Small manufacturers want to hand over repetitive bench work such as loading machines, sorting parts into bins and fitting light parts by feel. It is done beside people, with no room for a fence. They need a table-top, six-axis collaborative robot arm with a two-finger gripper. The buyer runs its own fleet and repairs it on site, so its fitters must be able to exchange one joint with hand tools, without soldering or cutting wires. If power fails, the arm must hold its load in any pose.

The arm works indoors at 5 to 40 °C, in dust and occasional splashes, on two shifts. It stands upright on existing bench plates and uses the buyer's standard gripper and control box. The gripper and its changer weigh 0.85 kg and hold a part 212 mm below the tool face. They need 24 V at 0.6 A through an eight-pole M8 plug.

The maker builds servo machinery in medium series. Joints are put together by hand, and separate tooling for each of the six axes is out of the question.

| Target | Value |
|---|---|
| Volume | 4,000 a year |
| Part in the gripper | 3 kg, any pose |
| Reach, first axis to tool axis, gripper down to the bench | 500 mm |
| Speed | 180°/s first three axes, 360°/s last three |
| Rotation | base a full turn each way, tool endless |
| Repeatability | ±0.05 mm |
| Mass with gripper and cable | at most 14 kg |
| Supply | 48 V, at most 250 W |
| Protection | IP54 |
| Contact force | measured at the tool |
| Exchange of one joint | within 1 hour |
| Bench plate | four M6 and two 5 mm pins on a 110 mm circle |
| Tool face | ISO 9409-1-50-4-M6 |
| Safety | ISO 10218-1 |

**Design reasoning**

**1. The level gripper sets the torques**

The worst pose has arm and gripper stretched out level. The part then hangs 92 + 212 = 304 mm from axis 5. Link masses are estimates: 0.8 and 0.9 kg for the outer wrist units, 1.4 kg for the forearm and 3.4 kg for the upper arm.

- Wrist 2: 3 × 9.81 × 0.304 = 8.9 Nm, plus 1.7 for gripper and flange, gives 10.6 Nm.
- Wrist 1: the lever grows to 316 mm, so 9.3 + 2.1 = 11.4 Nm.
- Elbow: 11.4 + 5.8 × 9.81 × 0.213 + 2 for the forearm = about 25.5 Nm.
- Shoulder: 25.5 + 7.2 × 9.81 × 0.244 + 3 for the upper arm = about 46 Nm.

With the gripper pointing down, the same stretch asks only about 38, 18 and 4 Nm of shoulder, elbow and wrist 1. That is the usual working pose, so I size the lasting torque for it and the peak torque for the level gripper.

**2. A complete drive in every joint, with the links side by side**

Motors in the foot with belts would lighten the arm. But belts would have to cross every lower axis, which costs the full turn, and one worn belt would mean opening several links. I put motor, gear, brake and electronics in each joint, so a joint is also the repair unit.

A forked elbow in one plane would stop the forearm early. Instead the upper arm runs 120 mm beside axis 1 and the forearm 27 mm. The two tubes, 66 and 54 mm thick, pass with 93 − 33 − 27 = 33 mm between them. Folding ends at about 160°, where the wrist nears the shoulder.

The links are 243.55 and 213.2 mm long. With the fingertips on the bench, the tool axis reaches about 527 mm from axis 1.

**3. Three joint sizes**

One size everywhere would save tooling. But a large joint weighs about 1.1 kg more than a small one. Three of them at the wrist add at least 3.3 × 9.81 × 0.457 = 15 Nm at the shoulder, which takes it past its peak. Six sizes would break the tooling limit. So large serves base and shoulder, medium the elbow, and small all three wrists.

| | Large | Medium | Small |
|---|---|---|---|
| Worst static load, Nm | 46 | 25.5 | 11.4 |
| Rated / peak, Nm | 40 / 56 | 20 / 28 | 7.8 / 12 |
| Brake holds at least, Nm | 54 | 33 | 17 |
| Gear bears for a moment, Nm | 130 | 90 | 42 |

**4. Strain wave gears around a hollow shaft**

A planetary gear with 3 arcminutes of play would move the tool 0.5 mm at 558 mm radius, the full stretch with the gripper down. That is ten times the target. A 100:1 strain wave gear has next to none, and its crossed roller bearing carries the link without a second support. Motors of 3,000 and 6,000 rpm give 180 and 360°/s. At an efficiency of 0.7, the large motor's 0.8 Nm gives 56 Nm.

A 12 mm tube (10 mm in the small joints) runs from the output flange through the hollow motor shaft without touching it. It carries the wires and brings the output angle to the board, which reads one magnetic ring on the motor shaft and another on the tube.

**5. A brake that slips before the gear breaks**

A pin that locks the rotor solidly is small, but would stop it at once and overload the gear. A friction disc brake that works directly needs a strong magnet. I combine them: a spring lifts a pin between the arms of a three-armed star, and the star slips between two bronze washers. In the large joint this gives 2 × 0.3 × 100 N × 11.25 mm = 0.68 Nm at the motor. A fifth less still holds 54 Nm at the joint. A fifth more, back-driven at 0.7, loads the gear with 117 Nm, under its 130.

The price is free travel. If an arm has just covered the pin, the rotor turns by 120° until the next arm meets it, which is 1.2° at the joint.

**6. Wires that twist instead of bending**

Slip rings on all axes would allow endless turning, but would put six sets of contacts in the supply and data line. Only the tool axis needs that. The other wires lie loose in a braided sleeve and twist along each axis, between a tie on the cable holder and a clip on the next housing, or the cable gland in the foot. The tool axis has a four-circuit slip ring behind a 1 A fuse.

**7. Ten connections of one kind, closed by rubber bands**

Units join by a spigot in a socket, with an index pin that allows one position only. Ten, eight or six radial M3 screws hold each, by size. A stretched NBR band covers the screws. At a joint it also presses an acetal ring on the turning housing, which closes the 1.2 mm running gap.

**8. Feeling at the tool**

Motor current alone reads contact through the gear's friction. A 7075 flexure with three beams between sleeve and tool plate carries strain gauges. A 0.8 mm seam keeps the plate free, and soft foam closes it.

**Making the pieces**

- Housings and elbow bend: die-cast A380. The forked passages suit cores, and 4,000 arms a year carry the dies. Seats get about 0.3 mm of stock or more and are bored.
- Foot, arm tubes, tool sleeve and tool plate: turned 6061, anodised. They are round, so no dies are needed.
- Output flanges: turned 7075, for the pressure at their dowels.
- Motor shafts: turned 42CrMo4 with hardened, ground seal tracks.
- Caps, cover rings and cable holders: moulded. Caps are PC-ABS, 1.8 mm thick.
- Stars and friction washers: blanked from sheet.
- Bought: gears, motors, bearings, seals, code rings, solenoids, slip ring, changer and gripper.

**Assembly and service**

1. Fit seal, wave spring and stator in the housing.
2. Build the shaft with its bearings and rear plate, and lower it through the stator.
3. Fit the brake, set its nut on a torque gauge and lock it.
4. From the output side, fit cam, gear unit and flange.
5. Fit board, output ring and cable holder.
6. Join the units from the foot outward, plug the wires, then fit the caps.

To exchange a joint, the fitter takes off caps and bands, pulls the bus plugs and removes two rings of radial screws. The wires in the joint's own cable tube leave with it, since their plug on its board is fitted after threading. At the base these wires belong to the main cable, so there the contacts must first be pushed out of their plug.

**Check against the brief**

- 3 kg in any pose: missed as a lasting load and unsure for short moves: wrist 1 needs 11.4 of its 12 Nm, on estimated masses. With the gripper level, shoulder, elbow, wrist 1 and wrist 2 exceed their rating. A part held there without end may weigh 1.8 kg. Wrist 1 has only 0.6 Nm left to accelerate 3 kg, so the controller must slow it. Before release for 3 kg in any pose, all three motors and the large and small gears must be rated above the worst static loads in section 3, at full speed. Their extra mass raises those loads, also on the brakes, and has to be worked out within the 1.95 kg still free. The gripper's 40 N hold 3 kg by friction only if the coefficient exceeds 29.4 / (2 × 40) = 0.37, so smooth or oily parts must weigh less. That leaves no margin against a dropped part, so before release heavy parts need fingertips that enclose them and hold by shape, at the cost of a pair for each shape.
- Reach: met, √(510² + 131²) = about 527 mm against 500.
- Speed: met up to the rated torque, by gear ratio and motor speed. Above it the axes must slow down.
- Rotation: met, ±360° at the base and a slip ring at the tool. Wire life is to be tested, since wrist 2 twists its wires by a full turn each way over only about 123 mm.
- Repeatability: to be tested. ±0.05 mm at 558 mm is 18 arcseconds.
- Mass: met, 11.2 + 0.85 = 12.05 kg against 14.
- Supply: met if the control box limits the current: 48 × 5.2 = 250 W. The shoulder alone may draw 46 × 3.14 / 0.7 = 206 W plus motor losses, so loaded axes that lift together must slow down.
- Holding without power: met by calculation, with 54 against 46 Nm at the shoulder; the friction of the washers is to be tested. The gripper's lead screw keeps its grip. At full stretch the part may first sink about 16 mm from the shoulder's free travel alone, plus any slip. That can pinch a finger, so before release the stars need enough arms that it no longer can. At full speed the pins would miss these shorter gaps, so a power failure must also short the motor windings, which slows the rotors first. How hard this brakes has to be worked out from the windings, as the gears must stay under the load that they bear for a moment; the catch is to be tested.
- IP54: to be tested.
- Contact force: to be tested. Gripper and a 3 kg part already load the sensor with 38 N, which must be subtracted before a light touch can be read.
- One-hour exchange: to be tested, above all at the base with its main cable.
- Bench plate, tool face and gripper supply: met, with four M6 and two 5 mm holes on 110 mm, four M6 on 50 mm, and 24 V at 0.6 A.
- Control box: the buyer must still say whether it limits the current, burns braking energy and fits the data line.
- Two shifts at 5 to 40 °C: not shown. Life of gears and seals, and motor heat at 40 °C, have to be worked out.
- ISO 10218-1: to be tested. Each drive board has two processors that can each cut the drive; their firmware is still to be assessed. Blows along the arm, which the tool sensor can't feel, have to be measured and speeds limited to suit.
- Volume and tooling: tooling is met by three joint sizes, with two more castings for the long neck of wrist 2 and the elbow bend; not costed. The hours for 24,000 hand-built joints a year are still to be worked out.

One more weak spot is the large flange's two dowels, which share the load when a brake is forced. Alone they would shear: 117 / (2 × 0.0125) = 4,680 N is 660 MPa in a 3 mm pin of unhardened steel. The flange needs more dowels, unless its screws' grip is worked out to carry the rest, and then a test at 117 Nm. The same goes for the medium and small flanges, whose pins alone would see 450 and 283 MPa at 70 and 36 Nm.

The changes required above before release are not yet in the model: it still has the motors and gears rated as in section 3, fingertips that hold by friction, three-armed stars and two dowels to a flange, and it lacks the shorting of the motor windings.

design.py (build123d, millimetres) builds the pieces and their assembly, and ends with product, the parts list, where each made piece names the folder of its shop programs. Its other words: bodies: what moves as one, the first standing still; joins: how the copies of a body hold; joints: a tree, each at 0 in the pose drawn; stops: copies that meet at the end of a range; loops: pins that close a linkage; couples: gears, screws, belts and cables; springs: their two ends; order: each copy with the way it comes from, and how far; show: about six seconds of the product at work; stands: false if it is held, hung or bolted down; mounted: what a wall, door or bench holds; yearly: how many are made in a year; spec: the ratings, loads, sizes and flows of such a product; drives: what moves each axis; tools: tool points with their payload; harnesses: wires and cables with their ends, holds and runs, cut to length. Part 1 of 3:

FILE: design.py
"""Six-axis collaborative arm, 3 kg payload and 500 mm reach, with a tool changer and a two-finger gripper."""
from functools import cache
from math import atan2, cos, degrees, radians, sin, tan

from build123d import *


# Axes
SHOULDER_HEIGHT, UPPER_ARM, FOREARM = 151.85, 243.55, 213.2
UPPER_OFFSET, FOREARM_OFFSET, WRIST_OFFSET = 120, 27, 131.05  # sideways from axis 1
WRIST_LENGTH, TOOL_LENGTH = 85.35, 92.1
UPPER_RISE, FOREARM_RISE = 48, 13

# Common to all joints
GAP, COVER_RING = 1.2, 1.0  # running gap between two links, and the ring that closes it
BAND_STEP, BAND_WALL, BAND_GRIP, SOCKET_WALL = 1.0, 1.2, 0.3, 3.5
BAND_SQUEEZE = 0.5  # a band is wider than its seat: it seals on a tube's collar, or presses the cover ring on the turning housing
INDEX_DEPTH, INDEX_RELIEF = 5, 2  # the pin that clocks a connection: its depth in the spigot, and the slot's end beyond its axis
FIT, SPIGOT_FIT, BOND, PRESS, LEAD_IN = 0.03, 0.07, 0.05, 0.01, 0.4  # play of a pilot, a spigot and a bonded seat; the grip of a C3 bearing; chamfer
RADIAL_LENGTH, RADIAL_HEAD, RADIAL_SINK = 8, 5.6, 0.2  # ISO 14581 M3 screws under the bands
CAST_STOCK, DRAFT, BLEND = 0.4, 1.0, 4
RACE_Z, BULKHEAD, RIB = 0.5, 5, 7
POST_ANGLES = (60, 180, 300)
POST_THREAD, POST_STUD, POST_POCKET, PLATE_LUG, BOARD, BOARD_POST = 6, 8, 8, 3, 1.6, 10
WAVE, WASHER, WASHER_W, WASHER_PLAY, STAR, STAR_ARMS, STAR_ARM = 0.8, 1.2, 4.5, 0.1, 1.5, 3, 4
FLAT, TRACK, SPACER_W, CIRCLIP_PLAY, NOSE_SEAL_W = 0.45, 0.1, 1.5, 0.1, 3  # the seal track is thinner than the bearing seat behind it
NUT_AF, NUT_PITCH, NUT_T = 24, 0.5, 2.2
RETAINER_T, RETAINER_W, GROOVE_W, GROOVE_DEPTH, PLATE_LIP = 0.5, 1.6, 0.55, 0.4, 1.2  # two spiral rings and the rear plate's lip locate the rear bearing
PIN_ANGLE, PIN_D, PIN_NECK, PIN_HOLE, PIN_DEPTH, PIN_BUSH = 140, 5.88, 2, 6, 5.2, 9
PIN_BODY, PIN_LENGTH, PIN_STROKE, SPRING_D, SPRING_HOLE, SPRING_WIRE, SPRING_FITTED = 5.8, 11.5, 2, 3, 3.3, 0.2, 4.5
PIN_SPARE, BUSH_LENGTH = 0.5, 6.6  # the room under the released pin lets the plunger seat, whatever the tolerance of board and standoffs
SPRING_FREE, SPRING_COILS, SPRING_POCKET = 8.5, 6, SPRING_FITTED - PIN_SPARE  # 0.25 N with the pin engaged, 0.5 N released; pin and plunger weigh 0.03 N
SOLENOID_D, SOLENOID_H, PLUNGER_D, POLE_Z = 11, 14, 5, 2.5  # with its coil at 80 C it pushes with 0.65 N at full stroke, and holds 3 N seated at half duty
TUBE_WALL, TIGHT = 0.75, 0.03  # the grip of cable tube and pin bush
MOUTH, MOUTH_R = 1.3, 2.5  # the bell mouth where the bus leaves a flange
CODE_D, CODE_T, READER_R, READER_GAP = 29, 1, 11.24, 1.3  # a code ring runs 0.4 over its 0.9 mm reader
OUTPUT_RING_H, OUTPUT_HUB, SET_SCREW_Z = 4, 3, 2.4
HOLDER_ANGLE, HOLDER_R, HOLDER_Z, HOLDER_T, HOLDER_EYE, HOLDER_SLOT, HOLDER_TAB = 45, 18.5, 5.9, 1.8, 5, 2.2, 3.2
HOLDER_BOSS, HOLDER_LEG, HOLDER_HOLE = 14, 5.4, 4.2  # M2.5 screws go through its legs into nuts that are pressed into the board
CLIP_Z, CLIP_H, CLIP_WALL, CLIP_PAD, CLIP_ASIDE = 3, 4, 0.8, 10, 4.2  # the clip stands at one side of the notch
LEAD_NOTCH, LEAD_ANGLE, LEAD_SLOT, NOTCH_CORNER = 11, 270, 6, 2.5  # the way of the motor leads
DOWEL_D, DOWEL_LENGTH, DOWEL_DEPTH = 3, 8, 4.5
DOWEL_SEAT = 2.98  # reamed under size, it grips an ISO 2338 m6 pin
CAP_GAP, BEAD, CAP_WALL, CAP_TILT, CAP_POCKET, CAP_BOSS = 0.8, 3, 1.8, 3, 6.4, 9.4
GASKET, GASKET_FITTED, GASKET_W = 3, 2, 3.1  # closed-cell foam in a rebate of the cap
CAP_ROWS = ((0, 0), (0.06, 0.24), (0.13, 0.48), (0.23, 0.7), (0.4, 0.87), (0.67, 0.97), (1, 1))  # share of inset, share of height
RATIO = 100
PITCH = {2: 0.4, 2.5: 0.45, 3: 0.5, 4: 0.7, 6: 1.0}
CLEARANCE = {2.5: 2.9, 3: 3.4, 4: 4.5, 6: 6.6}
HEAD = {2.5: 4.5, 3: 5.5, 4: 7, 6: 10}


class Size:
    """One size of joint. z runs from the housing's output face to the cap; the port points along +x."""

    def __init__(self, name, **sizes):
        self.name = name
        vars(self).update(sizes)
        self.seat_d = self.port_d - 2 * BAND_STEP
        self.socket_d = self.seat_d - 2 * SOCKET_WALL
        self.flange_z = -GAP - self.band
        self.race_top = RACE_Z + self.race_w
        self.floor = self.gear_top + BULKHEAD
        self.seal_z = self.gear_top + 1
        self.wave_z = self.seal_z + self.seal_w
        self.front_z = self.wave_z + WAVE
        self.front_top = self.front_z + self.bearing_w
        self.web_top = self.front_top - 0.3
        self.stack_z = self.web_top + 0.5 + self.winding
        self.barrel_top = self.stack_z + self.stack + self.winding + 2.5
        self.rear_z = self.barrel_top - 0.2
        self.rear_top = self.rear_z + self.bearing_w
        self.plate_top = self.rear_top + PLATE_LIP
        self.brake_z = self.plate_top + 0.5
        self.disc_z = self.brake_z + 2 * WASHER + STAR
        self.nut_z = self.disc_z + self.disc[2]
        self.board_z = self.plate_top + BOARD_POST
        self.board_top = self.board_z + BOARD
        self.shaft_top = self.board_z - READER_GAP
        self.code_z, self.code_bore = self.shaft_top - CODE_T, self.shaft_bore + 1.6
        self.cam_top = self.gear_top - 0.5
        self.cam_z = self.cam_top - self.cam_w
        self.cup_z = self.race_floor - RACE_Z
        self.boss_top = self.cup_z + self.cup_boss
        self.nose_seal_z = self.boss_top + 1
        self.shaft_z = self.nose_seal_z + 0.5
        self.groove_z = self.cam_z - self.circlip[1] - CIRCLIP_PLAY
        self.tube_z = self.flange_z + 2.5
        self.tube_top = self.board_top + READER_GAP + OUTPUT_RING_H
        self.boss_z = self.board_top + self.cap_post
        self.nose_d, self.rotor_bore = self.shaft_d - 1, self.shaft_d + 2
        self.plate_r = self.post_r + 3.2
        self.lug_top = self.barrel_top + PLATE_LUG
        self.board_post = self.board_z - self.lug_top
        self.flats, self.brake_flats, self.tube_bore = self.nose_d - 2 * FLAT, self.brake_d - 2 * FLAT, self.tube_d - 2 * TUBE_WALL
        self.washer_d = self.brake_d + 2 * WASHER_W


# disc: the brake spring's sheet, free height, set height and force. The first two lines of each size are the outside
LARGE = Size("Large", port_d=88, rim_d=92.5, port_z=60, rim_z=88, slope=20, cap_top=113, band=8.5,
             post_r=37, cap_inset=(7, 14),
             radials=10, wall_r=40.5, barrel_r=33.5, board_r=41, cap_post=15, pin_r=23, tube_d=12, shaft_bore=13, plug_way=20, bundle=3.2, brake_d=18, disc=(0.45, 1.05, 0.8, 100),
             gear=20, gear_d=80, gear_top=28.5, gear_screws=(12, 3, 30, 36.5, 15), cup_d=50, boss_d=32, cup_boss=5, cam_w=7.5, o_ring=65,
             race_d=60, race_w=12, roller=4, race_floor=3, pilot_d=16, flange_screws=(8, 4, 12, 12.5), journal=17, circlip=(18, 1.2),
             shaft_d=20, bearing="6804", bearing_d=32, bearing_w=7, seal_d=28, seal_w=4, hub_d=37.2,
             stator_d=60, rotor_d=35, stack=16, winding=4, motor="0.6 Nm, 0.8 peak, 3000 rpm 190 W", rated=40, peak=56, speed=180)
MEDIUM = Size("Medium", port_d=73, rim_d=79, port_z=48, rim_z=75, slope=17, cap_top=100, band=7,
              post_r=30, cap_inset=(6, 14),
              radials=8, wall_r=33.4, barrel_r=27, board_r=33.7, cap_post=18, pin_r=20.5, tube_d=12, shaft_bore=13, plug_way=20, bundle=3.2, brake_d=16, disc=(0.4, 0.95, 0.75, 67),
              gear=17, gear_d=66, gear_top=23.5, gear_screws=(9, 3, 25, 30, 0), cup_d=42, boss_d=29, cup_boss=5, cam_w=6, o_ring=52,
              race_d=50, race_w=10, roller=2.5, race_floor=2.5, pilot_d=15, flange_screws=(6, 4, 10, 11), journal=15, circlip=(15.2, 1),
              shaft_d=17, bearing="6803", bearing_d=26, bearing_w=5, seal_d=23, seal_w=3, hub_d=31.2,
              stator_d=48, rotor_d=28, stack=14, winding=3.5, motor="0.3 Nm, 0.4 peak, 3000 rpm 95 W", rated=20, peak=28, speed=180)
SMALL = Size("Small", port_d=63, rim_d=65, port_z=42, rim_z=72, slope=12, cap_top=86.5, band=7,
             post_r=25, cap_inset=(5, 10),
             radials=6, wall_r=28.3, barrel_r=22, board_r=28.6, cap_post=14, pin_r=20.5, tube_d=10, shaft_bore=11, plug_way=19, bundle=3, brake_d=14, disc=(0.35, 0.75, 0.55, 37),
             gear=14, gear_d=56, gear_top=18, gear_screws=(6, 2.5, 20, 25.5, 30), cup_d=35, boss_d=23, cup_boss=4, cam_w=4.5, o_ring=42,
             race_d=42, race_w=8, roller=2, race_floor=2, pilot_d=12.5, flange_screws=(6, 3, 10, 9), journal=13, circlip=(13.4, 1),
             shaft_d=15, bearing="6802", bearing_d=24, bearing_w=5, seal_d=21, seal_w=3, hub_d=29,
             stator_d=38, rotor_d=24, stack=12, winding=3, motor="0.13 Nm, 0.18 peak, 6000 rpm 80 W", rated=7.8, peak=12, speed=360)
SIZES = (LARGE, MEDIUM, SMALL)

# From a joint's axis to the face of its port
LARGE_PORT = UPPER_OFFSET - LARGE.port_z - GAP
MEDIUM_PORT = 53
SMALL_PORT = WRIST_LENGTH - SMALL.port_z - GAP
LONG_PORT = WRIST_OFFSET - FOREARM_OFFSET - SMALL.port_z - GAP

# Foot
FOOT_D, FOOT_SKIRT, FOOT_TOP = 128, 23, SHOULDER_HEIGHT - LARGE.port_z - GAP
FOOT_BOLT_R, FOOT_BOLT_SEAT, FOOT_POCKET_R, FOOT_POCKET_FLANK = 55, 17, 6.5, 58
FOOT_BORE, FOOT_THROAT, FOOT_PIN, FOOT_PIN_DEPTH = 80, 64, 5, 8
FOOT_COVER_D, FOOT_COVER_T, FOOT_RECESS, FOOT_COVER_R = 100, 1.5, 4.5, 46
FOOT_O_RING, FOOT_CORD, FOOT_LEDGE, EARTH_R, EARTH_ANGLE, SCREEN_ANGLE, EARTH_LUG = 82, 1.5, 26, 35.6, 150, 30, 0.8
GLAND_Z, GLAND_Y, GLAND_FACE = 15, 62.5, 23

# Arm tubes and elbow bend
UPPER_D, UPPER_BORE, UPPER_LENGTH = 66, 60, UPPER_ARM - LARGE_PORT - MEDIUM_PORT
BEND_X, BEND_Z, BEND_WALL = 48, UPPER_OFFSET - FOREARM_OFFSET - MEDIUM.port_z - GAP, 4
FORE_D, FORE_BORE, FORE_LENGTH = 54, 44, FOREARM - BEND_X - SMALL_PORT
COLLAR, SPIGOT_SHORT = 3, 0.3

# Tool flange: z from the tool face up to the wrist. The face is ISO 9409-1-50-4-M6.
TOOL_D, TOOL_TOP, TOOL_PLATE, TOOL_SEAM = 63, TOOL_LENGTH - SMALL.port_z - GAP, 6.5, 0.8
TOOL_BOLT_R, TOOL_RECESS, TOOL_RECESS_DEPTH, TOOL_PIN = 25, 31.5, 6.2, 6
FLEXURE_D, FLEXURE_Z, FLEXURE_T, FLEXURE_HUB, FLEXURE_SLOT, FLEXURE_ARC, FLEXURE_PILOT = 54, 15, 5, 24, 6.5, 80, 8
TOOL_SEAL_BORE, TOOL_SEAL, INSULATOR, HUB_THREAD = 59, 1.2, 0.5, 6  # soft foam seals the seam, and loads the sensor with under 10 N
TOOL_BACK_D, TOOL_BACK, TOOL_THREAD, SOCKET_FACE = 57.8, 11.3, 7.5, 11  # the plate's back closes its tapped holes
SENSOR_SCREW_R, HUB_SCREW_R, LEDGE_D, LEDGE_TOP, SLEEVE_BORE, TOOL_BOARD_R = 22.5, 8.5, 38, 26.5, 52, 25.7
TOOL_BOARD_Z = LEDGE_TOP + INSULATOR
TOOL_SOCKET_Z, TOOL_SOCKET_ANGLE, PLUG_NUT, TOOL_PLUG, SHORT_PLUG = 34, 45, 6, (18, 20), (10, 0)  # plugs: length, droop
GAUGE_ANGLE, FOIL, SLIP_RING_LENGTH = 120, 0.3, 18
GAUGE_LEADS = Vector(14, 0).rotate(Axis.Z, GAUGE_ANGLE)

# Changer and gripper: depths below the tool face
CHANGER_D, CHANGER_H, CHANGER_ANGLE, CHANGER_BLOCK, CHANGER_PLUG_Z = 71, 13.6, 225, 44, -4
TILT_DEPTH, BRACKET_W, BODY_W, BODY_T, LINK_SLOT = 47, 75, 54, 36, 18
INNER_PIVOT, OUTER_PIVOT, LINK, LINK_ANGLE, LINK_PIN = (9, -139), (23, -124), 55, 22, 4
TILT_DISC, SEAM, OUTER_HUB = 37, 0.4, 5
INNER_LINK_W, OUTER_LINK_W, LINK_T, LINK_FORK = 9.5, 7, LINK_SLOT - 0.4, (20, 8.4, 26)
LINK_COVER, LINK_COVER_Z = (2.8, LINK_T, 42), -29
COVER_EDGE, COVER_HEAD, COVER_SCREWS = 0.6, 5, [(19, -39), (8, -112)]
PAD_FACE, PAD_MIDDLE = -5.6, -22  # from the inner link's lower pin


def lean(length, angle=DRAFT):
    return length * tan(radians(angle))


def polar(r, angle, z=0):
    return Vector(r * cos(radians(angle)), r * sin(radians(angle)), z)


def around(count, r, z=0, start=0):
    return [Pos(polar(r, start + 360 * k / count, z)) for k in range(count)]


def posts(j, z=0):
    return [Rot(0, 0, angle) * Pos(j.post_r, 0, z) for angle in POST_ANGLES]


def radials(j, z, r):
    """Places of the radial screws of a connection; their z points outward."""
    return [Rot(0, 0, 360 * (k + 0.5) / j.radials) * Pos(r, 0, z) * Rot(0, 90, 0) for k in range(j.radials)]


def index_pin(j, z):
    """The place on a spigot where its index pin stands; z points outward."""
    return Pos(j.socket_d / 2, 0, z) * Rot(0, 90, 0)


def half_section(points):
    """A section to revolve about z, from (radius, z) corners; a third number rounds the corner."""
    with BuildSketch(Plane.XZ) as sketch:
        with BuildLine():
            Polyline([p[:2] for p in points], close=True)
        make_face()
        for r, z, radius in (p for p in points if len(p) == 3):
            fillet(sketch.vertices().sort_by_distance((r, z))[0], radius)
    return sketch.sketch


def annulus(bore, d, z0, z1):
    return half_section([(bore / 2, z0), (d / 2, z0), (d / 2, z1), (bore / 2, z1)])


@cache
def make_ring(bore, d, height):
    with BuildPart() as ring:
        revolve(annulus(bore, d, 0, height))
    return ring.part


@cache
def drilled(d, depth):
    """A flat-bottomed or through hole, from z = 0 down."""
    with BuildPart() as hole:
        revolve(annulus(0, d, -depth, 0))
    return hole.part


@cache
def tapped(d, depth):
    """A blind tapped hole from z = 0 down, drilled two pitches deeper."""
    core, end = (d - PITCH[d]) / 2, -depth - 2 * PITCH[d]
    with BuildPart() as hole:
        revolve(half_section([(0, 0), (d / 2, 0), (d / 2, -depth), (core, -depth), (core, end), (0, end - lean(core, 20))]))
    return hole.part


@cache
def socket_bore(j):
    """The female half of a connection, from its face at z = 0 down: bore, lead-in, countersunk radial holes and the slot for the index pin."""
    r, head, hole = j.socket_d / 2, RADIAL_HEAD / 2 + RADIAL_SINK, CLEARANCE[3] / 2
    with BuildPart() as sunk:
        revolve(half_section([(0, 0.1), (head + 0.1, 0.1), (hole, hole - head), (hole, -SOCKET_WALL - 0.5), (0, -SOCKET_WALL - 0.5)]))
    with BuildPart() as bore:
        revolve(half_section([(0, 0), (r + LEAD_IN, 0), (r, -LEAD_IN), (r, -j.band), (0, -j.band)]))
        with Locations(radials(j, -j.band / 2, j.seat_d / 2)):
            add(sunk.part)
        with Locations((r - 1, 0)):
            Box(SOCKET_WALL + 2, DOWEL_D + FIT, j.band / 2 + INDEX_RELIEF, align=(Align.MIN, Align.CENTER, Align.MAX))
    return bore.part


def socket_core(j, depth):
    """The section of the die's core that forms a socket and the duct behind it."""
    mouth, duct, step = j.socket_d / 2 - 0.3, j.socket_d / 2 - 1.2, CAST_STOCK - j.band
    return half_section([(0, CAST_STOCK), (mouth, CAST_STOCK), (mouth - lean(j.band, 2), step), (duct, step), (duct - lean(depth + step, 1.5), -depth), (0, -depth)])


# ---------------------------------------------------------------- housings

def slanted(z, slope, x=0):
    return Plane((x, 0, z), x_dir=(cos(radians(slope)), 0, sin(radians(slope))), z_dir=(-sin(radians(slope)), 0, cos(radians(slope))))


def port_plane(j, port):
    return Plane((port, 0, j.port_z), x_dir=(0, 0, 1), z_dir=(1, 0, 0))


def barrel_section(j, inset=0):
    r0, r1 = j.port_d / 2 + 0.4 - inset, j.rim_d / 2 - inset
    return half_section([(0, 0), (r0, 0), (r0 + (r1 - r0) * j.cap_top / j.rim_z, j.cap_top), (0, j.cap_top)])


@cache
def housing_skin(j, port):
    """The outside of the casting: a tapered barrel, the blended port with its band seat, and the slanted rim."""
    with BuildPart() as skin:
        revolve(Rot(0, 0, 180) * barrel_section(j))
        with BuildSketch(port_plane(j, 0)):
            Circle(j.port_d / 2 - 0.2)
        extrude(amount=port)
        fillet(skin.edges().filter_by(GeomType.BSPLINE), BLEND)
        split(bisect_by=port_plane(j, port - j.band), keep=Keep.BOTTOM)
        split(bisect_by=slanted(j.rim_z, j.slope), keep=Keep.BOTTOM)
        with BuildSketch(port_plane(j, port - j.band)):
            Circle(j.seat_d / 2)
        extrude(amount=j.band + CAST_STOCK)
        extrude(skin.faces().sort_by(Axis.Z)[0], amount=CAST_STOCK)
    return skin.part


@cache
def gear_core(j):
    """The room for the gear, with a relief round the bearing hub"""
    mouth, top, relief = j.gear_d / 2 - 0.3, j.gear_top - CAST_STOCK, j.web_top - 4
    outer, hub, way = j.stator_d / 2 + 0.5, j.hub_d / 2, j.shaft_d / 2 + 1
    with BuildPart() as core:
        revolve(half_section([(0, -CAST_STOCK), (mouth, -CAST_STOCK), (mouth - lean(j.gear_top), top), (outer, top), (outer - 0.5, relief, 1), (hub + 0.5, relief, 1),
                              (hub, top), (way + 0.1, top), (way, j.seal_z + CAST_STOCK), (0, j.seal_z + CAST_STOCK)]))
    return core.part


def wall_section(j):
    return [(j.wall_r, j.floor), (j.wall_r + lean(j.cap_top - j.floor), j.cap_top), (0, j.cap_top)]


@cache
def motor_core(j):
    """The room in and round the motor barrel, less the three ribs that tie it to the wall"""
    s, seal, seat, stator = CAST_STOCK, j.seal_d / 2, j.bearing_d / 2, j.stator_d / 2
    corner, *wall = wall_section(j)
    with BuildPart() as core:
        revolve(half_section([(0, j.seal_z + s), (seal - 0.5, j.seal_z + s), (seal - 0.3, j.wave_z + s), (seat - 0.5, j.wave_z + s), (seat - 0.3, j.web_top),
                              (stator - 1.5, j.web_top, 0.8), (stator - 1.3, j.stack_z + s), (stator - 0.7, j.stack_z + s), (stator - 0.3, j.barrel_top + s),
                              (j.barrel_r, j.barrel_top + s), (j.barrel_r + lean(j.barrel_top - j.floor, 1.5), j.floor, 0.8), (*corner, 0.8), *wall]))
        with BuildSketch(Plane.XY.offset(j.barrel_top + s)):
            with Locations([Rot(0, 0, angle) * Pos(j.barrel_r - 1.5, 0) for angle in POST_ANGLES]):
                Rectangle(14, RIB, align=(Align.MIN, Align.CENTER))
        extrude(amount=j.floor - j.barrel_top - 1, taper=-1.5, mode=Mode.SUBTRACT)
        with BuildSketch(Plane.XZ.offset(stator - 3)):
            with Locations((0, j.barrel_top + 1)):
                Trapezoid(9, LEAD_SLOT + 1, 86, align=(Align.CENTER, Align.MIN), rotation=180)
        extrude(amount=8)
    return core.part


@cache
def port_core(j, port):
    """The socket, the duct down to the barrel, and the window for the wires"""
    with BuildPart() as core:
        revolve(port_plane(j, port).location * socket_core(j, port - 5), Axis((0, 0, j.port_z), (1, 0, 0)))
        revolve(Rot(0, 0, 180) * barrel_section(j, 0.3), mode=Mode.SUBTRACT)
        with Locations(port_plane(j, j.wall_r)):
            Cone(j.port_d / 4 - 0.5, j.port_d / 4 + 0.5, 20)
        revolve(Rot(0, 0, 180) * half_section([(0, j.floor), *wall_section(j)]), mode=Mode.SUBTRACT)
    return core.part


def gear_screws(j, z):
    count, _, _, r, start = j.gear_screws
    return around(count, r, z, start)


def motor_bores(j):
    """Diameter and floor of the seats for stator, front bearing and lip seal. This bearing floats on the wave spring, which keeps the rear one against its lip."""
    return [(j.stator_d + BOND, j.stack_z), (j.bearing_d + PRESS, j.wave_z), (j.seal_d - 4 * PRESS, j.seal_z)]


@cache
def make_housing(j, port):
    r, (stator, seat, seal) = j.gear_d / 2, (d / 2 for d, _ in motor_bores(j))
    with BuildPart() as housing:
        add(housing_skin(j, port))
        for core in (gear_core(j), motor_core(j), port_core(j, port)):
            add(core, mode=Mode.SUBTRACT)
        split(bisect_by=Plane.XY)
        split(bisect_by=port_plane(j, port), keep=Keep.BOTTOM)
        revolve(half_section([(0, 0), (r + LEAD_IN, 0), (r, LEAD_IN), (r, j.gear_top), (0, j.gear_top)]), mode=Mode.SUBTRACT)
        revolve(half_section([(0, j.seal_z), (seal, j.seal_z), (seal, j.wave_z), (seat, j.wave_z), (seat, j.web_top - 0.6), (seat + 0.6, j.web_top),
                              (seat + 0.6, j.stack_z), (stator, j.stack_z), (stator, j.barrel_top - LEAD_IN), (stator + LEAD_IN, j.barrel_top),
                              (j.plate_r + 0.2, j.barrel_top), (j.plate_r + 0.2, j.barrel_top + 1), (0, j.barrel_top + 1)]), mode=Mode.SUBTRACT)
        with Locations(port_plane(j, port)):
            add(socket_bore(j), mode=Mode.SUBTRACT)
        with Locations(gear_screws(j, j.floor + 1)):
            add(drilled(j.gear_screws[1], BULKHEAD + 1), mode=Mode.SUBTRACT)
        with Locations(posts(j, j.barrel_top)):
            add(tapped(3, POST_THREAD + 1), mode=Mode.SUBTRACT)
    return housing.part


# ---------------------------------------------------------------- caps, gaskets, bands

def oval(r, z, slope, x=0):
    """A slanted section that is a circle of radius r seen along z."""
    with BuildSketch(slanted(z, slope, x)) as sketch:
        Ellipse(r / cos(radians(slope)), r)
    return sketch.sketch


def cap_seat(j):
    return j.rim_z + CAP_GAP / cos(radians(j.slope))


def cap_sections(j, wall=0):
    """The dome, from the bead to the crown: low at the port, tall and steeper opposite."""
    r, z, sections = j.rim_d / 2 - 0.2, cap_seat(j) + BEAD, []
    for inset, height in CAP_ROWS:
        ends = []
        for side, full in zip((1, -1), j.cap_inset):
            low, high = z + side * lean(r - wall, j.slope), j.cap_top - wall + side * lean(r - full, CAP_TILT)
            ends.append((side * (r - wall - inset * (full - wall)), low + height * (high - low)))
        (x1, z1), (x0, z0) = ends
        sections.append(oval((x1 - x0) / 2, (z0 + z1) / 2, degrees(atan2(z1 - z0, x1 - x0)), (x0 + x1) / 2))
    return sections


@cache
def cap_outside(j):
    r, z = j.rim_d / 2 + 0.9, cap_seat(j)
    with BuildPart() as outside:
        loft([oval(r, z, j.slope), oval(r - 0.1, z + BEAD - 0.7, j.slope), oval(r - 0.6, z + BEAD + 0.1, j.slope)], ruled=True)
        loft(cap_sections(j))
        with Locations(posts(j, j.boss_z + CAP_WALL)):
            Cone(CAP_POCKET / 2, CAP_POCKET / 2 + lean(12, 4), 12, align=(Align.CENTER, Align.CENTER, Align.MIN), mode=Mode.SUBTRACT)
    return outside.part


@cache
def cap_inside(j):
    sections = cap_sections(j, CAP_WALL)
    with BuildPart() as inside:
        loft([oval(j.rim_d / 2 - CAP_WALL - 0.1, cap_seat(j), j.slope), sections[0]], ruled=True)
        loft(sections)
        loft([oval(j.rim_d / 2, cap_seat(j), j.slope), oval(j.rim_d / 2 - 0.1, j.rim_z + GASKET_FITTED / cos(radians(j.slope)), j.slope)], ruled=True)
        with Locations(posts(j, j.boss_z)):
            Cone(CAP_BOSS / 2, CAP_BOSS / 2 + lean(12, 4), 12, align=(Align.CENTER, Align.CENTER, Align.MIN), mode=Mode.SUBTRACT)
            Cone(CLEARANCE[3] / 2 + 0.05, CLEARANCE[3] / 2, CAP_WALL, align=(Align.CENTER, Align.CENTER, Align.MIN))
    return inside.part


@cache
def make_cap(j):
    with BuildPart() as cap:
        add(cap_outside(j))
        add(cap_inside(j), mode=Mode.SUBTRACT)
    return cap.part


def gasket_radii(j):
    return j.rim_d / 2 - 0.6, j.rim_d / 2 - 0.6 - GASKET_W


def gasket_place(j):
    return Location(slanted(j.rim_z, j.slope)) * Pos(lean(GASKET / 2, j.slope), 0)


@cache
def make_gasket(j):
    with BuildPart() as gasket:
        with BuildSketch():
            for r, mode in zip(gasket_radii(j), (Mode.ADD, Mode.SUBTRACT)):
                Ellipse(r / cos(radians(j.slope)), r, mode=mode)
        extrude(amount=GASKET)
    return gasket.part


def make_band(j):
    return make_ring(j.seat_d - 2 * BAND_GRIP, j.seat_d + 2 * BAND_WALL, j.band + BAND_SQUEEZE)


def make_cover_ring(j):
    return make_ring(j.socket_d + 0.3, j.port_d + 0.2, COVER_RING)


# ---------------------------------------------------------------- foot, tubes, elbow bend

def foot_outside():
    neck = FOOT_TOP - LARGE.band
    return [(FOOT_D / 2 - 0.5, 0), (FOOT_D / 2, 0.5), (FOOT_D / 2, FOOT_SKIRT), (LARGE.port_d / 2, neck), (LARGE.seat_d / 2, neck), (LARGE.seat_d / 2, FOOT_TOP)]


def foot_inside():
    recess, rebate, floor = FOOT_COVER_D / 2 + 0.5, FOOT_O_RING / 2 + FOOT_CORD, FOOT_RECESS + 0.8 * FOOT_CORD
    return [(recess, 0), (recess, FOOT_RECESS), (rebate, FOOT_RECESS), (rebate, floor), (FOOT_BORE / 2, floor), (FOOT_BORE / 2, FOOT_LEDGE),
            (FOOT_THROAT / 2, FOOT_LEDGE), (FOOT_THROAT / 2, FOOT_TOP)]


def lug_seats():
    """For the protective earth and the cable's screen."""
    return [Pos(polar(EARTH_R, angle, FOOT_LEDGE)) for angle in (EARTH_ANGLE, SCREEN_ANGLE)]


def foot_pocket():
    """The V of a bolt pocket on +x: the end of a flank, and where it meets the round root."""
    touch = Vector(FOOT_BOLT_R, 0) + polar(FOOT_POCKET_R, FOOT_POCKET_FLANK + 90)
    return touch + polar(32, FOOT_POCKET_FLANK), touch


@cache
def make_foot():
    end, touch = foot_pocket()
    with BuildSketch() as pocket:
        with BuildLine():
            Polyline(touch, end, (end.X, -end.Y), (touch.X, -touch.Y))
            RadiusArc((touch.X, -touch.Y), touch, FOOT_POCKET_R)
        make_face()
    with BuildPart() as foot:
        revolve(half_section(foot_outside() + foot_inside()[::-1]))
        with Locations((0, 0, FOOT_TOP)):
            add(socket_bore(LARGE), mode=Mode.SUBTRACT)
        with BuildSketch(Plane.XY.offset(FOOT_SKIRT)):
            with PolarLocations(0, 4, 45):
                add(pocket.sketch)
        extrude(amount=FOOT_TOP, mode=Mode.SUBTRACT)
        with Locations(around(4, FOOT_BOLT_R, FOOT_SKIRT, 45)):
            add(drilled(11, FOOT_SKIRT - FOOT_BOLT_SEAT), mode=Mode.SUBTRACT)
            add(drilled(CLEARANCE[6], FOOT_SKIRT), mode=Mode.SUBTRACT)
        with Locations(around(2, FOOT_BOLT_R, FOOT_PIN_DEPTH)):
            add(drilled(FOOT_PIN, FOOT_PIN_DEPTH), mode=Mode.SUBTRACT)
        with Locations(around(4, FOOT_COVER_R, FOOT_RECESS, 45)):
            add(tapped(3, 6), rotation=(180, 0, 0), mode=Mode.SUBTRACT)
        with Locations(lug_seats()):
            add(tapped(4, 7), rotation=(180, 0, 0), mode=Mode.SUBTRACT)
        with Locations(GLAND):  # M16 x 1.5 cable gland
            add(drilled(16, 11), mode=Mode.SUBTRACT)
            add(drilled(14.5, 28), mode=Mode.SUBTRACT)
            add(drilled(GLAND_FACE, 5), rotation=(180, 0, 0), mode=Mode.SUBTRACT)
    return foot.part


@cache
def make_foot_cover():
    with BuildPart() as cover:
        with BuildSketch():
            Circle(FOOT_COVER_D / 2)
            with PolarLocations(FOOT_COVER_R, 4, 45):
                Circle(CLEARANCE[3] / 2, mode=Mode.SUBTRACT)
        extrude(amount=FOOT_COVER_T)
    return cover.part


def tube_end(j, d, flare, root):
    """One end of an arm tube, with the collar's face at z = 0: spigot, collar and flare."""
    r, tip = (j.socket_d - SPIGOT_FIT) / 2, SPIGOT_SHORT - j.band
    return [(r - LEAD_IN, tip), (r, tip + LEAD_IN), (r, 0), (j.port_d / 2, 0), (j.port_d / 2, COLLAR, 3), (d / 2, COLLAR + flare, root)]


def tube_outside(near, far, length):
    return near + [(r, length - z, *rest) for r, z, *rest in far[::-1]]


def upper_tube_profile():
    outside = tube_outside(tube_end(LARGE, UPPER_D, 15, 10), tube_end(MEDIUM, UPPER_D, 5, 6), UPPER_LENGTH)
    z0, z1, near, far = outside[0][1], outside[-1][1], LARGE.socket_d / 2 - 5, MEDIUM.socket_d / 2 - 5
    return outside, [(near, z0), (near, 8), (UPPER_BORE / 2, 16), (UPPER_BORE / 2, UPPER_LENGTH - 8), (far, UPPER_LENGTH - 3), (far, z1)]


def forearm_tube_profile():
    outside = tube_outside(*[tube_end(SMALL, FORE_D, 6, 6)] * 2, FORE_LENGTH)
    return outside, [(FORE_BORE / 2, outside[0][1]), (FORE_BORE / 2, outside[-1][1])]


def tube_pins(near, far, length):
    return [index_pin(near, -near.band / 2), index_pin(far, length + far.band / 2)]


def arm_tube(profile, near, far, length):
    outside, inside = profile
    with BuildPart() as tube:
        revolve(half_section(outside + inside[::-1]))
        with Locations(radials(near, -near.band / 2, near.socket_d / 2) + radials(far, length + far.band / 2, far.socket_d / 2)):
            add(drilled(3, 6), mode=Mode.SUBTRACT)
        with Locations(tube_pins(near, far, length)):
            add(drilled(DOWEL_SEAT, INDEX_DEPTH + 1), mode=Mode.SUBTRACT)
    return tube.part


def make_upper_tube():
    return arm_tube(upper_tube_profile(), LARGE, MEDIUM, UPPER_LENGTH)


def make_forearm_tube():
    return arm_tube(forearm_tube_profile(), SMALL, SMALL, FORE_LENGTH)


BEND_SOCKETS = ((MEDIUM, Plane((0, 0, 0), x_dir=(1, 0, 0), z_dir=(0, 0, -1))), (SMALL, Plane((BEND_X, 0, BEND_Z), x_dir=(0, 0, 1), z_dir=(1, 0, 0))))
BEND_CENTRE = Vector(BEND_X - SMALL.band, 0, MEDIUM.band)


def bend_sections(wall=0):
    """Circles that fan through a quarter turn and narrow from the elbow to the forearm."""
    sections = []
    for angle in range(0, 91, 15):
        share, a = sin(radians(angle)) ** 2, radians(angle)
        centre = BEND_CENTRE + Vector(-BEND_CENTRE.X * cos(a), 0, (BEND_Z - BEND_CENTRE.Z) * sin(a))
        with BuildSketch(Plane(centre, x_dir=(cos(a), 0, -sin(a)), z_dir=(sin(a), 0, cos(a)))) as sketch:
            Circle((MEDIUM.port_d + (SMALL.port_d - MEDIUM.port_d) * share) / 2 - wall)
        sections.append(sketch.sketch)
    return sections


@cache
def bend_skin():
    with BuildPart() as skin:
        loft(bend_sections())
        for j, plane in BEND_SOCKETS:
            with BuildSketch(plane.offset(-j.band)):
                Circle(j.seat_d / 2)
            extrude(amount=j.band + CAST_STOCK)
    return skin.part


@cache
def bend_core(end):
    """One of the two straight cores that meet at the mitre"""
    j, plane = BEND_SOCKETS[end]
    with BuildPart() as core:
        loft(bend_sections(BEND_WALL))
        with BuildSketch(plane.offset(-j.band)):
            Circle(j.port_d / 2)
        extrude(amount=2 * j.band)
        revolve(plane.location * socket_core(j, 70), Axis(plane.origin, plane.z_dir), mode=Mode.INTERSECT)
        split(bisect_by=Plane(BEND_CENTRE + (1, 0, 1), z_dir=(1, 0, 1)), keep=Keep.TOP if end else Keep.BOTTOM)
    return core.part


@cache
def make_elbow_bend():
    with BuildPart() as bend:
        add(bend_skin())
        for end, (j, plane) in enumerate(BEND_SOCKETS):
            add(bend_core(end), mode=Mode.SUBTRACT)
            split(bisect_by=plane, keep=Keep.BOTTOM)
            with Locations(plane):
                add(socket_bore(j), mode=Mode.SUBTRACT)
    return bend.part


# ---------------------------------------------------------------- made pieces inside the joints

def flange_screws(j, z):
    count, _, _, r = j.flange_screws
    return around(count, r, z, 180 / count)


def flange_dowels(j, z):
    return around(2, j.flange_screws[3], z)


def flange_seat(j):
    """The screws end 0.5 short of their threads in the flexspline's boss."""
    return j.boss_top - 0.5 - j.flange_screws[2]


def dowel_foot(j):
    """The dowels pass the bearing's floor, and stand equally deep in flange and flexspline."""
    return (j.cup_z - RACE_Z - DOWEL_LENGTH) / 2


def flange_profile(j):
    r, pilot, tube, c, top = (j.socket_d - SPIGOT_FIT) / 2, (j.pilot_d - FIT) / 2, j.tube_d / 2, 0.3, j.cup_z + 2
    outside = [(r - LEAD_IN, j.flange_z), (r, j.flange_z + LEAD_IN), (r, -RACE_Z), (pilot, -RACE_Z), (pilot, top - c), (pilot - c, top)]
    way = j.tube_bore / 2
    return outside, [(way + MOUTH, j.flange_z), (way, j.flange_z + MOUTH, MOUTH_R), (way, j.tube_z), (tube, j.tube_z), (tube, top - c), (tube + c, top)]


@cache
def make_output_flange(j):
    (outside, inside), d = flange_profile(j), j.flange_screws[1]
    with BuildPart() as flange:
        revolve(half_section(outside + inside[::-1]))
        with Locations(flange_screws(j, -RACE_Z)):
            add(drilled(CLEARANCE[d], 12), mode=Mode.SUBTRACT)
        with Locations(flange_screws(j, flange_seat(j))):
            add(drilled(HEAD[d] + 0.5, 6), mode=Mode.SUBTRACT)
        with Locations(flange_dowels(j, -RACE_Z)):
            add(drilled(DOWEL_SEAT, -RACE_Z - dowel_foot(j)), mode=Mode.SUBTRACT)
        with Locations(radials(j, -GAP - j.band / 2, j.socket_d / 2)):
            add(tapped(3, 6), mode=Mode.SUBTRACT)
        with Locations(index_pin(j, -GAP - j.band / 2)):
            add(drilled(DOWEL_SEAT, INDEX_DEPTH), mode=Mode.SUBTRACT)
    return flange.part


def cable_tube_profile(j):
    """It is pressed into the flange, and passes the motor shaft without touching it."""
    r, length = (j.tube_d + TIGHT) / 2, j.tube_top - j.tube_z
    return [(r - 0.2, 0), (r, 0.6), (r, length - 0.6), (r - 0.2, length)]


@cache
def make_cable_tube(j):
    outside = cable_tube_profile(j)
    with BuildPart() as tube:
        revolve(half_section([*outside, (j.tube_bore / 2, outside[-1][1]), (j.tube_bore / 2, 0)]))
    return tube.part


def shaft_profile(j):
    """From the front to the collar: seal journal, the cam's nose, seal track and bearing seat. From there: seats of rotor, bearing, brake and code ring.
    The nut's thread has the brake seat's diameter, so that the disc spring is centred at any height and meets no shoulder."""
    journal, nose, track, seat = j.journal / 2, j.nose_d / 2, (j.shaft_d - TRACK) / 2, (j.shaft_d + PRESS) / 2
    rotor, brake, ring, c = (j.rotor_bore - BOND) / 2, j.brake_d / 2, (j.code_bore - FIT) / 2, 0.3
    front = [(journal - c, j.shaft_z), (journal, j.shaft_z + 0.8), (journal, j.groove_z - 1.5), (nose, j.groove_z - 1.5 + c), (nose, j.cam_top),
             (track - 0.15, j.cam_top), (track, j.cam_top + 0.5), (track, j.front_z - 1), (seat, j.front_z - 0.5), (seat, j.front_top), (seat + 1, j.front_top), (seat + 2, j.front_top + 1)]
    rear = [(seat + 2, j.stack_z), (rotor, j.stack_z), (rotor, j.rear_z - c), (rotor - c, j.rear_z), (seat, j.rear_z), (seat, j.brake_z - 0.7), (seat - 0.1, j.brake_z - c),
            (brake, j.brake_z - c), (brake, j.code_z - c), (brake - c, j.code_z), (ring, j.code_z), (ring, j.shaft_top - 0.2), (ring - 0.2, j.shaft_top)]
    return front, rear


def shaft_grooves(j):
    """Diameter, start and end of the grooves for the cam's circlip and the rear bearing's spiral ring."""
    return (j.circlip[0], j.groove_z, j.cam_z), (j.shaft_d - 2 * GROOVE_DEPTH, j.rear_top, j.rear_top + GROOVE_W)


@cache
def make_motor_shaft(j):
    front, rear = shaft_profile(j)
    with BuildPart() as shaft:
        revolve(half_section([*front, *rear, (j.shaft_bore / 2, j.shaft_top), (j.shaft_bore / 2, j.shaft_z)]))
        for d, z0, z1 in shaft_grooves(j):
            revolve(annulus(d, j.rotor_bore, z0, z1), mode=Mode.SUBTRACT)
        for flats, z0, z1 in ((j.flats, j.shaft_z, j.cam_top), (j.brake_flats, j.brake_z - 0.3, j.shaft_top)):  # flats drive the wave generator and the friction washers
            with BuildSketch(Plane.XY.offset(z0)):
                Circle(j.shaft_d)
                Rectangle(2 * j.nose_d, flats, mode=Mode.SUBTRACT)
            extrude(amount=z1 - z0, mode=Mode.SUBTRACT)
    return shaft.part


def sleeve_section(bore, d, length, c=0.2):
    """Outside and inside of a plain sleeve, with lead-ins at its lower end."""
    return [(d / 2 - c, 0), (d / 2, c), (d / 2, length)], [(bore / 2 + c, 0), (bore / 2, c), (bore / 2, length)]


def plain_sleeve(section):
    outside, inside = section
    with BuildPart() as sleeve:
        revolve(half_section(outside + inside[::-1]))
    return sleeve.part


def spacer_section(j):
    return sleeve_section(j.shaft_d + 0.1, j.shaft_d + 2 * SPACER_W, j.brake_z - j.rear_top - RETAINER_T)


def make_brake_spacer(j):
    """It backs the lower friction washer, and stands on the shaft's spiral ring."""
    return plain_sleeve(spacer_section(j))


def bush_section():
    return sleeve_section(PIN_HOLE, PIN_BUSH + TIGHT, BUSH_LENGTH, 0.3)


@cache
def make_pin_bush():
    return plain_sleeve(bush_section())


@cache
def make_friction_washer(j):
    with BuildPart() as washer:
        with BuildSketch() as keyed:
            Circle((j.brake_d + WASHER_PLAY) / 2)
            Rectangle(j.washer_d, j.brake_flats + WASHER_PLAY, mode=Mode.INTERSECT)
        revolve(annulus(0, j.washer_d, 0, WASHER))
        extrude(keyed.sketch, amount=WASHER, mode=Mode.SUBTRACT)
    return washer.part


@cache
def make_brake_nut(j):
    """It sets the slip torque by the disc spring's height. The keyed washers keep all torque off it."""
    with BuildPart() as nut:
        with BuildSketch(Plane.XY.offset(j.nut_z)):
            RegularPolygon(NUT_AF / 2, 6, major_radius=False)
            Circle(j.brake_d / 2, mode=Mode.SUBTRACT)
        extrude(amount=NUT_T)
    return nut.part


def plate_profile(j):
    spigot, seat, z, c = j.stator_d / 2, j.bearing_d / 2, j.barrel_top - 2, 0.3
    outside = [(spigot - c, z), (spigot, z + c), (spigot, j.barrel_top), (j.plate_r, j.barrel_top), (j.plate_r, j.plate_top)]
    return outside, [(seat + c, z), (seat, z + c), (seat, j.rear_top), (seat - 1.4, j.rear_top), (seat - 1.4, j.plate_top)]


def plate_groove(j):
    return j.bearing_d + 2 * GROOVE_DEPTH, j.rear_z - GROOVE_W, j.rear_z


def ways(j, lead_r):
    """Angle, inner radius and width of the two notches: one passes the bus with its plug, one the motor leads."""
    return (0, j.barrel_r, j.plug_way), (LEAD_ANGLE, lead_r, LEAD_NOTCH)


def notches(j, lead_r):
    with BuildSketch() as sketch:
        for angle, r, width in ways(j, lead_r):
            with Locations(Rot(0, 0, angle) * Pos(r + 10, 0)):
                RectangleRounded(20, width, NOTCH_CORNER)
    return sketch.sketch


@cache
def make_rear_plate(j):
    outside, inside = plate_profile(j)
    with BuildPart() as plate:
        revolve(half_section(outside + inside[::-1]))
        revolve(annulus(0, *plate_groove(j)), mode=Mode.SUBTRACT)
        extrude(notches(j, j.barrel_r), amount=j.plate_top, mode=Mode.SUBTRACT)
        with BuildSketch(Plane.XY.offset(j.lug_top)):
            with Locations([post * Pos(POST_POCKET / 2, 0) for post in posts(j)]):
                SlotCenterToCenter(POST_POCKET, POST_POCKET)
        extrude(amount=BOARD_POST, mode=Mode.SUBTRACT)
        with Locations(posts(j, j.plate_top)):
            add(drilled(CLEARANCE[3], 10), mode=Mode.SUBTRACT)
        with Locations(polar(j.pin_r, PIN_ANGLE, j.plate_top)):
            add(drilled(PIN_BUSH, PIN_DEPTH), mode=Mode.SUBTRACT)
    return plate.part


def star_outline(j):
    """The corners of the brake star, each with its radius."""
    tip, root, half, corners = j.pin_r - PIN_NECK / 2 - 0.4, j.washer_d / 2 + 1, STAR_ARM / 2, []
    rim = [(p.X, p.Y, root / 2) for p in (polar(root + 0.5, 120 * k / STAR_ARMS) for k in (1, 2))]
    for k in range(STAR_ARMS):
        for x, y, radius in ((root, -half, 1), (tip, -half, 0.8), (tip, half, 0.8), (root, half, 1), *rim):
            p = Vector(x, y).rotate(Axis.Z, 360 * k / STAR_ARMS)
            corners.append((p.X, p.Y, radius))
    return corners


@cache
def make_brake_star(j):
    with BuildPart() as star:
        with BuildSketch() as sketch:
            Polygon([p[:2] for p in star_outline(j)], align=None)
            for x, y, radius in star_outline(j):
                fillet(sketch.vertices().sort_by_distance((x, y))[0], radius)
            Circle(j.brake_d / 2 + 0.1, mode=Mode.SUBTRACT)
        extrude(amount=STAR)
    return star.part


def pin_profile():
    r, neck = PIN_D / 2, PIN_NECK / 2
    return [(r - 0.2, 0), (r, 0.2), (r, PIN_BODY), (neck, PIN_BODY), (neck, PIN_LENGTH)]


@cache
def make_brake_pin():
    with BuildPart() as pin:
        revolve(half_section([(0, 0), *pin_profile(), (0, PIN_LENGTH)]))
        revolve(annulus(0, SPRING_HOLE, 0, SPRING_POCKET), mode=Mode.SUBTRACT)
    return pin.part


def make_brake_spring():
    return make_ring(SPRING_D - 2 * SPRING_WIRE, SPRING_D, SPRING_FITTED)


def board_holes(j):
    """Place and diameter of the holes for cable tube, standoffs, solenoid rod and the cable holder's nuts."""
    return [(Vector(), j.tube_d + 2), *[(p.position, 3.2) for p in posts(j)], (polar(j.pin_r, PIN_ANGLE), 3),
            *[(p.position, HOLDER_HOLE) for p in around(2, HOLDER_R, 0, HOLDER_ANGLE)]]


FUSED_SOCKET = Vector(0, 21.3)  # on the wrist boards, for the slip ring


def board_sockets(j):
    """Where the sockets stand: bus from the port, bus from the cable tube, motor."""
    port, tube, motor = {LARGE: (28, 20, 27.5), MEDIUM: (20.7, 20, 21.2), SMALL: (16.7, 17.3, 16.7)}[j]
    return Vector(port, 0), Vector(0, tube), Vector(0, -motor)


@cache
def make_drive_board(j):
    with BuildPart() as board:
        with BuildSketch():
            Circle(j.board_r)
            add(notches(j, j.board_r - 5), mode=Mode.SUBTRACT)
            for at, d in board_holes(j):
                with Locations(at):
                    Circle(d / 2, mode=Mode.SUBTRACT)
        extrude(amount=BOARD)
    return board.part


@cache
def make_cable_holder():
    """A bridge over the output encoder: its rounded eye keeps the wires off the turning tube, and they are tied to its tab."""
    eye, leg, hole, top = HOLDER_EYE / 2, HOLDER_LEG / 2, CLEARANCE[2.5] / 2, HOLDER_Z + HOLDER_T
    with BuildPart() as holder:
        with BuildSketch(Plane.XY.offset(HOLDER_Z)):
            Circle(HOLDER_BOSS / 2)
            Rectangle(2 * HOLDER_R + HOLDER_LEG + 1, HOLDER_LEG + 1)
        extrude(amount=HOLDER_T, taper=2)
        revolve(half_section([(0, HOLDER_Z), (eye, HOLDER_Z), (eye, top, 0.8), (eye + 1, top), (0, top + HOLDER_T)]), mode=Mode.SUBTRACT)
        Box(HOLDER_SLOT, HOLDER_R, 3 * top, align=(Align.CENTER, Align.MAX, Align.CENTER), mode=Mode.SUBTRACT)  # the wires come out sideways
        with Locations(around(2, HOLDER_R, HOLDER_Z / 2)):
            Cone(leg, leg + 0.1, HOLDER_Z)
        with Locations(around(2, HOLDER_R, top / 2)):
            Cone(hole + 0.07, hole - 0.07, top, mode=Mode.SUBTRACT)
        with BuildSketch(Plane.XY.offset(HOLDER_Z)):
            with Locations((-eye - 0.9, 0)):
                RectangleRounded(1.6, 3, 0.6)
        extrude(amount=HOLDER_T + HOLDER_TAB, taper=DRAFT)
    return holder.part

# ---------------------------------------------------------------- tool flange

def sleeve_profile():
    r, z, neck, ledge = TOOL_D / 2, TOOL_PLATE + TOOL_SEAM, TOOL_TOP - SMALL.band, FLEXURE_Z + FLEXURE_T
    outside = [(r - LEAD_IN, z), (r, z + LEAD_IN), (r, neck), (SMALL.seat_d / 2, neck), (SMALL.seat_d / 2, TOOL_TOP)]
    mouth, step = TOOL_BACK_D / 2 + 0.4, TOOL_BACK + 0.6
    return outside, [(mouth + 0.3, z), (mouth, z + 0.3), (mouth, step), (FLEXURE_D / 2 + LEAD_IN, step), (FLEXURE_D / 2, step + LEAD_IN), (FLEXURE_D / 2, ledge),
                     (LEDGE_D / 2, ledge), (LEDGE_D / 2, LEDGE_TOP), (SLEEVE_BORE / 2, LEDGE_TOP), (SLEEVE_BORE / 2, TOOL_TOP)]


def sensor_screws(z):
    return around(6, SENSOR_SCREW_R, z)


def hub_dowels(z):
    return around(2, HUB_SCREW_R, z, 30)


def tool_board_screws(z):
    return around(3, SENSOR_SCREW_R - 0.7, z, 90)


def ledge_screws():
    return [IN_SLEEVE * place for place in sensor_screws(LEDGE_TOP) + tool_board_screws(LEDGE_TOP)]


@cache
def make_tool_sleeve():
    """Built with its socket on +x."""
    outside, inside = sleeve_profile()
    with BuildPart() as sleeve:
        revolve(half_section(outside + inside[::-1]))
        with Locations(IN_SLEEVE * Pos(0, 0, TOOL_TOP)):
            add(socket_bore(SMALL), mode=Mode.SUBTRACT)
        with Locations(ledge_screws()):
            add(drilled(3, 7), mode=Mode.SUBTRACT)
        with Locations(IN_SLEEVE * TOOL_SOCKET):  # M8 x 1 panel socket, which seals on a spot face
            add(drilled(8, 7), mode=Mode.SUBTRACT)
            add(drilled(SOCKET_FACE, 2), rotation=(180, 0, 0), mode=Mode.SUBTRACT)
    return sleeve.part


def flexure_profile():
    r, bore = (FLEXURE_D - SPIGOT_FIT) / 2, FLEXURE_PILOT / 2
    return [(r, 0), (r, FLEXURE_T - LEAD_IN), (r - LEAD_IN, FLEXURE_T)], [(bore + LEAD_IN, 0), (bore, LEAD_IN), (bore, FLEXURE_T)]


@cache
def make_flexure():
    """The force sensor's spring: a hub on three beams."""
    outside, inside = flexure_profile()
    with BuildPart() as flexure:
        revolve(half_section(outside + inside[::-1]))
        with BuildSketch():
            for angle in POST_ANGLES:
                with BuildLine(mode=Mode.PRIVATE) as path:
                    CenterArc((0, 0), (FLEXURE_HUB + FLEXURE_SLOT) / 2, angle - FLEXURE_ARC / 2, FLEXURE_ARC)
                SlotArc(path.wire(), FLEXURE_SLOT)
        extrude(amount=FLEXURE_T, mode=Mode.SUBTRACT)
        with Locations(sensor_screws(FLEXURE_T) + around(6, HUB_SCREW_R, FLEXURE_T)):
            add(drilled(CLEARANCE[3], FLEXURE_T), mode=Mode.SUBTRACT)
        with Locations(hub_dowels(FLEXURE_T)):
            add(drilled(DOWEL_D + PRESS, FLEXURE_T), mode=Mode.SUBTRACT)
    return flexure.part


def tool_plate_profile():
    r, step, boss, hub, pilot, recess = TOOL_D / 2, TOOL_SEAL_BORE / 2, TOOL_BACK_D / 2, FLEXURE_HUB / 2, (FLEXURE_PILOT - FIT) / 2, TOOL_RECESS / 2
    outside = [(r - 0.8, 0), (r, 0.8), (r, TOOL_PLATE - LEAD_IN), (r - LEAD_IN, TOOL_PLATE), (step, TOOL_PLATE), (step, TOOL_PLATE + 0.5), (boss, TOOL_PLATE + 0.5),
               (boss, TOOL_BACK - LEAD_IN), (boss - LEAD_IN, TOOL_BACK), (hub + 2, TOOL_BACK), (hub, TOOL_BACK + 2),
               (hub, FLEXURE_Z), (pilot, FLEXURE_Z), (pilot, FLEXURE_Z + 3 - LEAD_IN), (pilot - LEAD_IN, FLEXURE_Z + 3)]
    return outside, [(recess + LEAD_IN, 0), (recess, LEAD_IN), (recess, TOOL_RECESS_DEPTH), (0, TOOL_RECESS_DEPTH), (0, FLEXURE_Z + 3)]


@cache
def make_tool_plate():
    outside, inside = tool_plate_profile()
    with BuildPart() as plate:
        revolve(half_section(outside + inside[::-1]))
        with Locations(around(4, TOOL_BOLT_R, 0, 45)):
            add(tapped(6, TOOL_THREAD), rotation=(180, 0, 0), mode=Mode.SUBTRACT)
        with Locations((0, TOOL_BOLT_R, TOOL_THREAD)):
            add(drilled(TOOL_PIN, TOOL_THREAD), mode=Mode.SUBTRACT)
        with Locations(around(6, HUB_SCREW_R, FLEXURE_Z)):
            add(tapped(3, HUB_THREAD), mode=Mode.SUBTRACT)
        with Locations(hub_dowels(FLEXURE_Z)):
            add(drilled(DOWEL_SEAT, DOWEL_DEPTH), mode=Mode.SUBTRACT)
    return plate.part


def make_tool_seal():
    return make_ring(TOOL_SEAL_BORE, TOOL_D, TOOL_SEAL)


@cache
def make_board_insulator():
    """It keeps the tool board's underside off the sleeve's ledge."""
    with BuildPart() as insulator:
        with BuildSketch():
            Circle(TOOL_BOARD_R)
            Circle(LEDGE_D / 2, mode=Mode.SUBTRACT)
            with Locations(tool_board_screws(0)):
                Circle(CLEARANCE[3] / 2, mode=Mode.SUBTRACT)
        extrude(amount=INSULATOR)
    return insulator.part


def tool_board_holes():
    return [(GAUGE_LEADS, 7), *[(p.position, 3.2) for p in tool_board_screws(0)]]


@cache
def make_tool_board():
    with BuildPart() as board:
        with BuildSketch():
            Circle(TOOL_BOARD_R)
            for at, d in tool_board_holes():
                with Locations(at):
                    Circle(d / 2, mode=Mode.SUBTRACT)
        extrude(amount=BOARD)
    return board.part


# ---------------------------------------------------------------- bought parts inside the arm

def raceway(j, play=0):
    """The square section of the row of crossed rollers."""
    r, z, half = j.race_d / 2, RACE_Z + j.race_w / 2, j.roller * sin(radians(45)) + play
    return half_section([(r - half, z), (r, z - half), (r + half, z), (r, z + half)])


@cache
def make_inner_race(j):
    """A pot round the flexspline; its floor is clamped between the flexspline's boss and the output flange."""
    bore, r, pot = j.pilot_d / 2, j.race_d / 2, j.cup_d / 2 + 0.5
    with BuildPart() as race:
        revolve(half_section([(bore + 0.3, -RACE_Z), (r, -RACE_Z), (r, j.race_top), (pot, j.race_top), (pot, j.cup_z), (bore, j.cup_z), (bore, 0.3 - RACE_Z)]))
        revolve(raceway(j))
        with Locations(flange_screws(j, j.cup_z)):
            add(drilled(CLEARANCE[j.flange_screws[1]], j.race_floor), mode=Mode.SUBTRACT)
        with Locations(flange_dowels(j, j.cup_z)):
            add(drilled(DOWEL_D + FIT, j.race_floor), mode=Mode.SUBTRACT)
    return race.part


def gear_seat(j):
    return j.floor - j.gear_screws[2]


@cache
def make_outer_race(j):
    d = j.gear_screws[1]
    with BuildPart() as race:
        revolve(annulus(j.race_d + 0.6, j.gear_d - FIT, RACE_Z, j.race_top))
        revolve(raceway(j, 0.05), mode=Mode.SUBTRACT)
        revolve(annulus(2 * j.gear_screws[3] - HEAD[d] - 0.6, j.gear_d, RACE_Z, gear_seat(j)), mode=Mode.SUBTRACT)
        with Locations(gear_screws(j, j.race_top)):
            add(drilled(CLEARANCE[d], j.race_w), mode=Mode.SUBTRACT)
    return race.part


@cache
def make_circular_spline(j):
    r, teeth, relief = (j.gear_d - FIT) / 2, j.cup_d / 2 + 0.1, j.race_top + 0.5
    with BuildPart() as spline:
        revolve(half_section([(j.race_d / 2 + 1, j.race_top), (r, j.race_top), (r, j.gear_top - LEAD_IN), (r - LEAD_IN, j.gear_top), (teeth, j.gear_top), (teeth, j.cam_z),
                              (teeth + 1.5, j.cam_z), (teeth + 1.5, relief), (j.race_d / 2 + 1, relief)]))
        revolve(annulus(j.o_ring - 0.4, j.o_ring + 2.4, j.gear_top - 0.8, j.gear_top), mode=Mode.SUBTRACT)
        with Locations(gear_screws(j, j.gear_top)):
            add(drilled(CLEARANCE[j.gear_screws[1]], j.gear_top), mode=Mode.SUBTRACT)
    return spline.part


@cache
def make_flexspline(j):
    """The cup, its diaphragm, and the boss with the seat of the nose seal."""
    r, bore, pilot, boss, z = j.cup_d / 2, j.tube_d / 2 + 0.25, j.pilot_d / 2, j.boss_d / 2, j.cup_z
    seal, top = (j.journal + 6 - 4 * PRESS) / 2, j.nose_seal_z + NOSE_SEAL_W
    with BuildPart() as cup:
        revolve(half_section([(pilot, z), (boss, z), (boss, z + 0.6), (r - 0.3, z + 0.6), (r - 0.3, j.cam_z), (r, j.cam_z), (r, j.cam_top), (r - 0.6, j.cam_top), (r - 0.6, z + 0.9),
                              (boss, z + 0.9), (boss, top), (seal + 0.3, top), (seal, top - 0.3), (seal, j.nose_seal_z), (bore, j.nose_seal_z), (bore, z + 2.5), (pilot, z + 2.5)]))
        with Locations(flange_screws(j, j.boss_top)):
            add(drilled(j.flange_screws[1], j.cup_boss), mode=Mode.SUBTRACT)
        with Locations(flange_dowels(j, j.boss_top)):
            add(drilled(DOWEL_D + FIT, j.cup_boss), mode=Mode.SUBTRACT)
    return cup.part


@cache
def make_wave_generator(j):
    d = j.cup_d - 1.3
    with BuildPart() as cam:
        revolve(annulus(0, d, j.cam_z, j.cam_top))
        chamfer(cam.edges().filter_by(GeomType.CIRCLE), LEAD_IN)
        for z in (j.cam_z, j.cam_top - 1):  # the ball row of the flexible bearing
            revolve(annulus(0.76 * d, 0.92 * d, z, z + 1), mode=Mode.SUBTRACT)
        with BuildSketch():
            Circle((j.nose_d + FIT) / 2)
            Rectangle(d, j.flats + FIT, mode=Mode.INTERSECT)
        extrude(amount=j.cam_top, mode=Mode.SUBTRACT)
    return cam.part
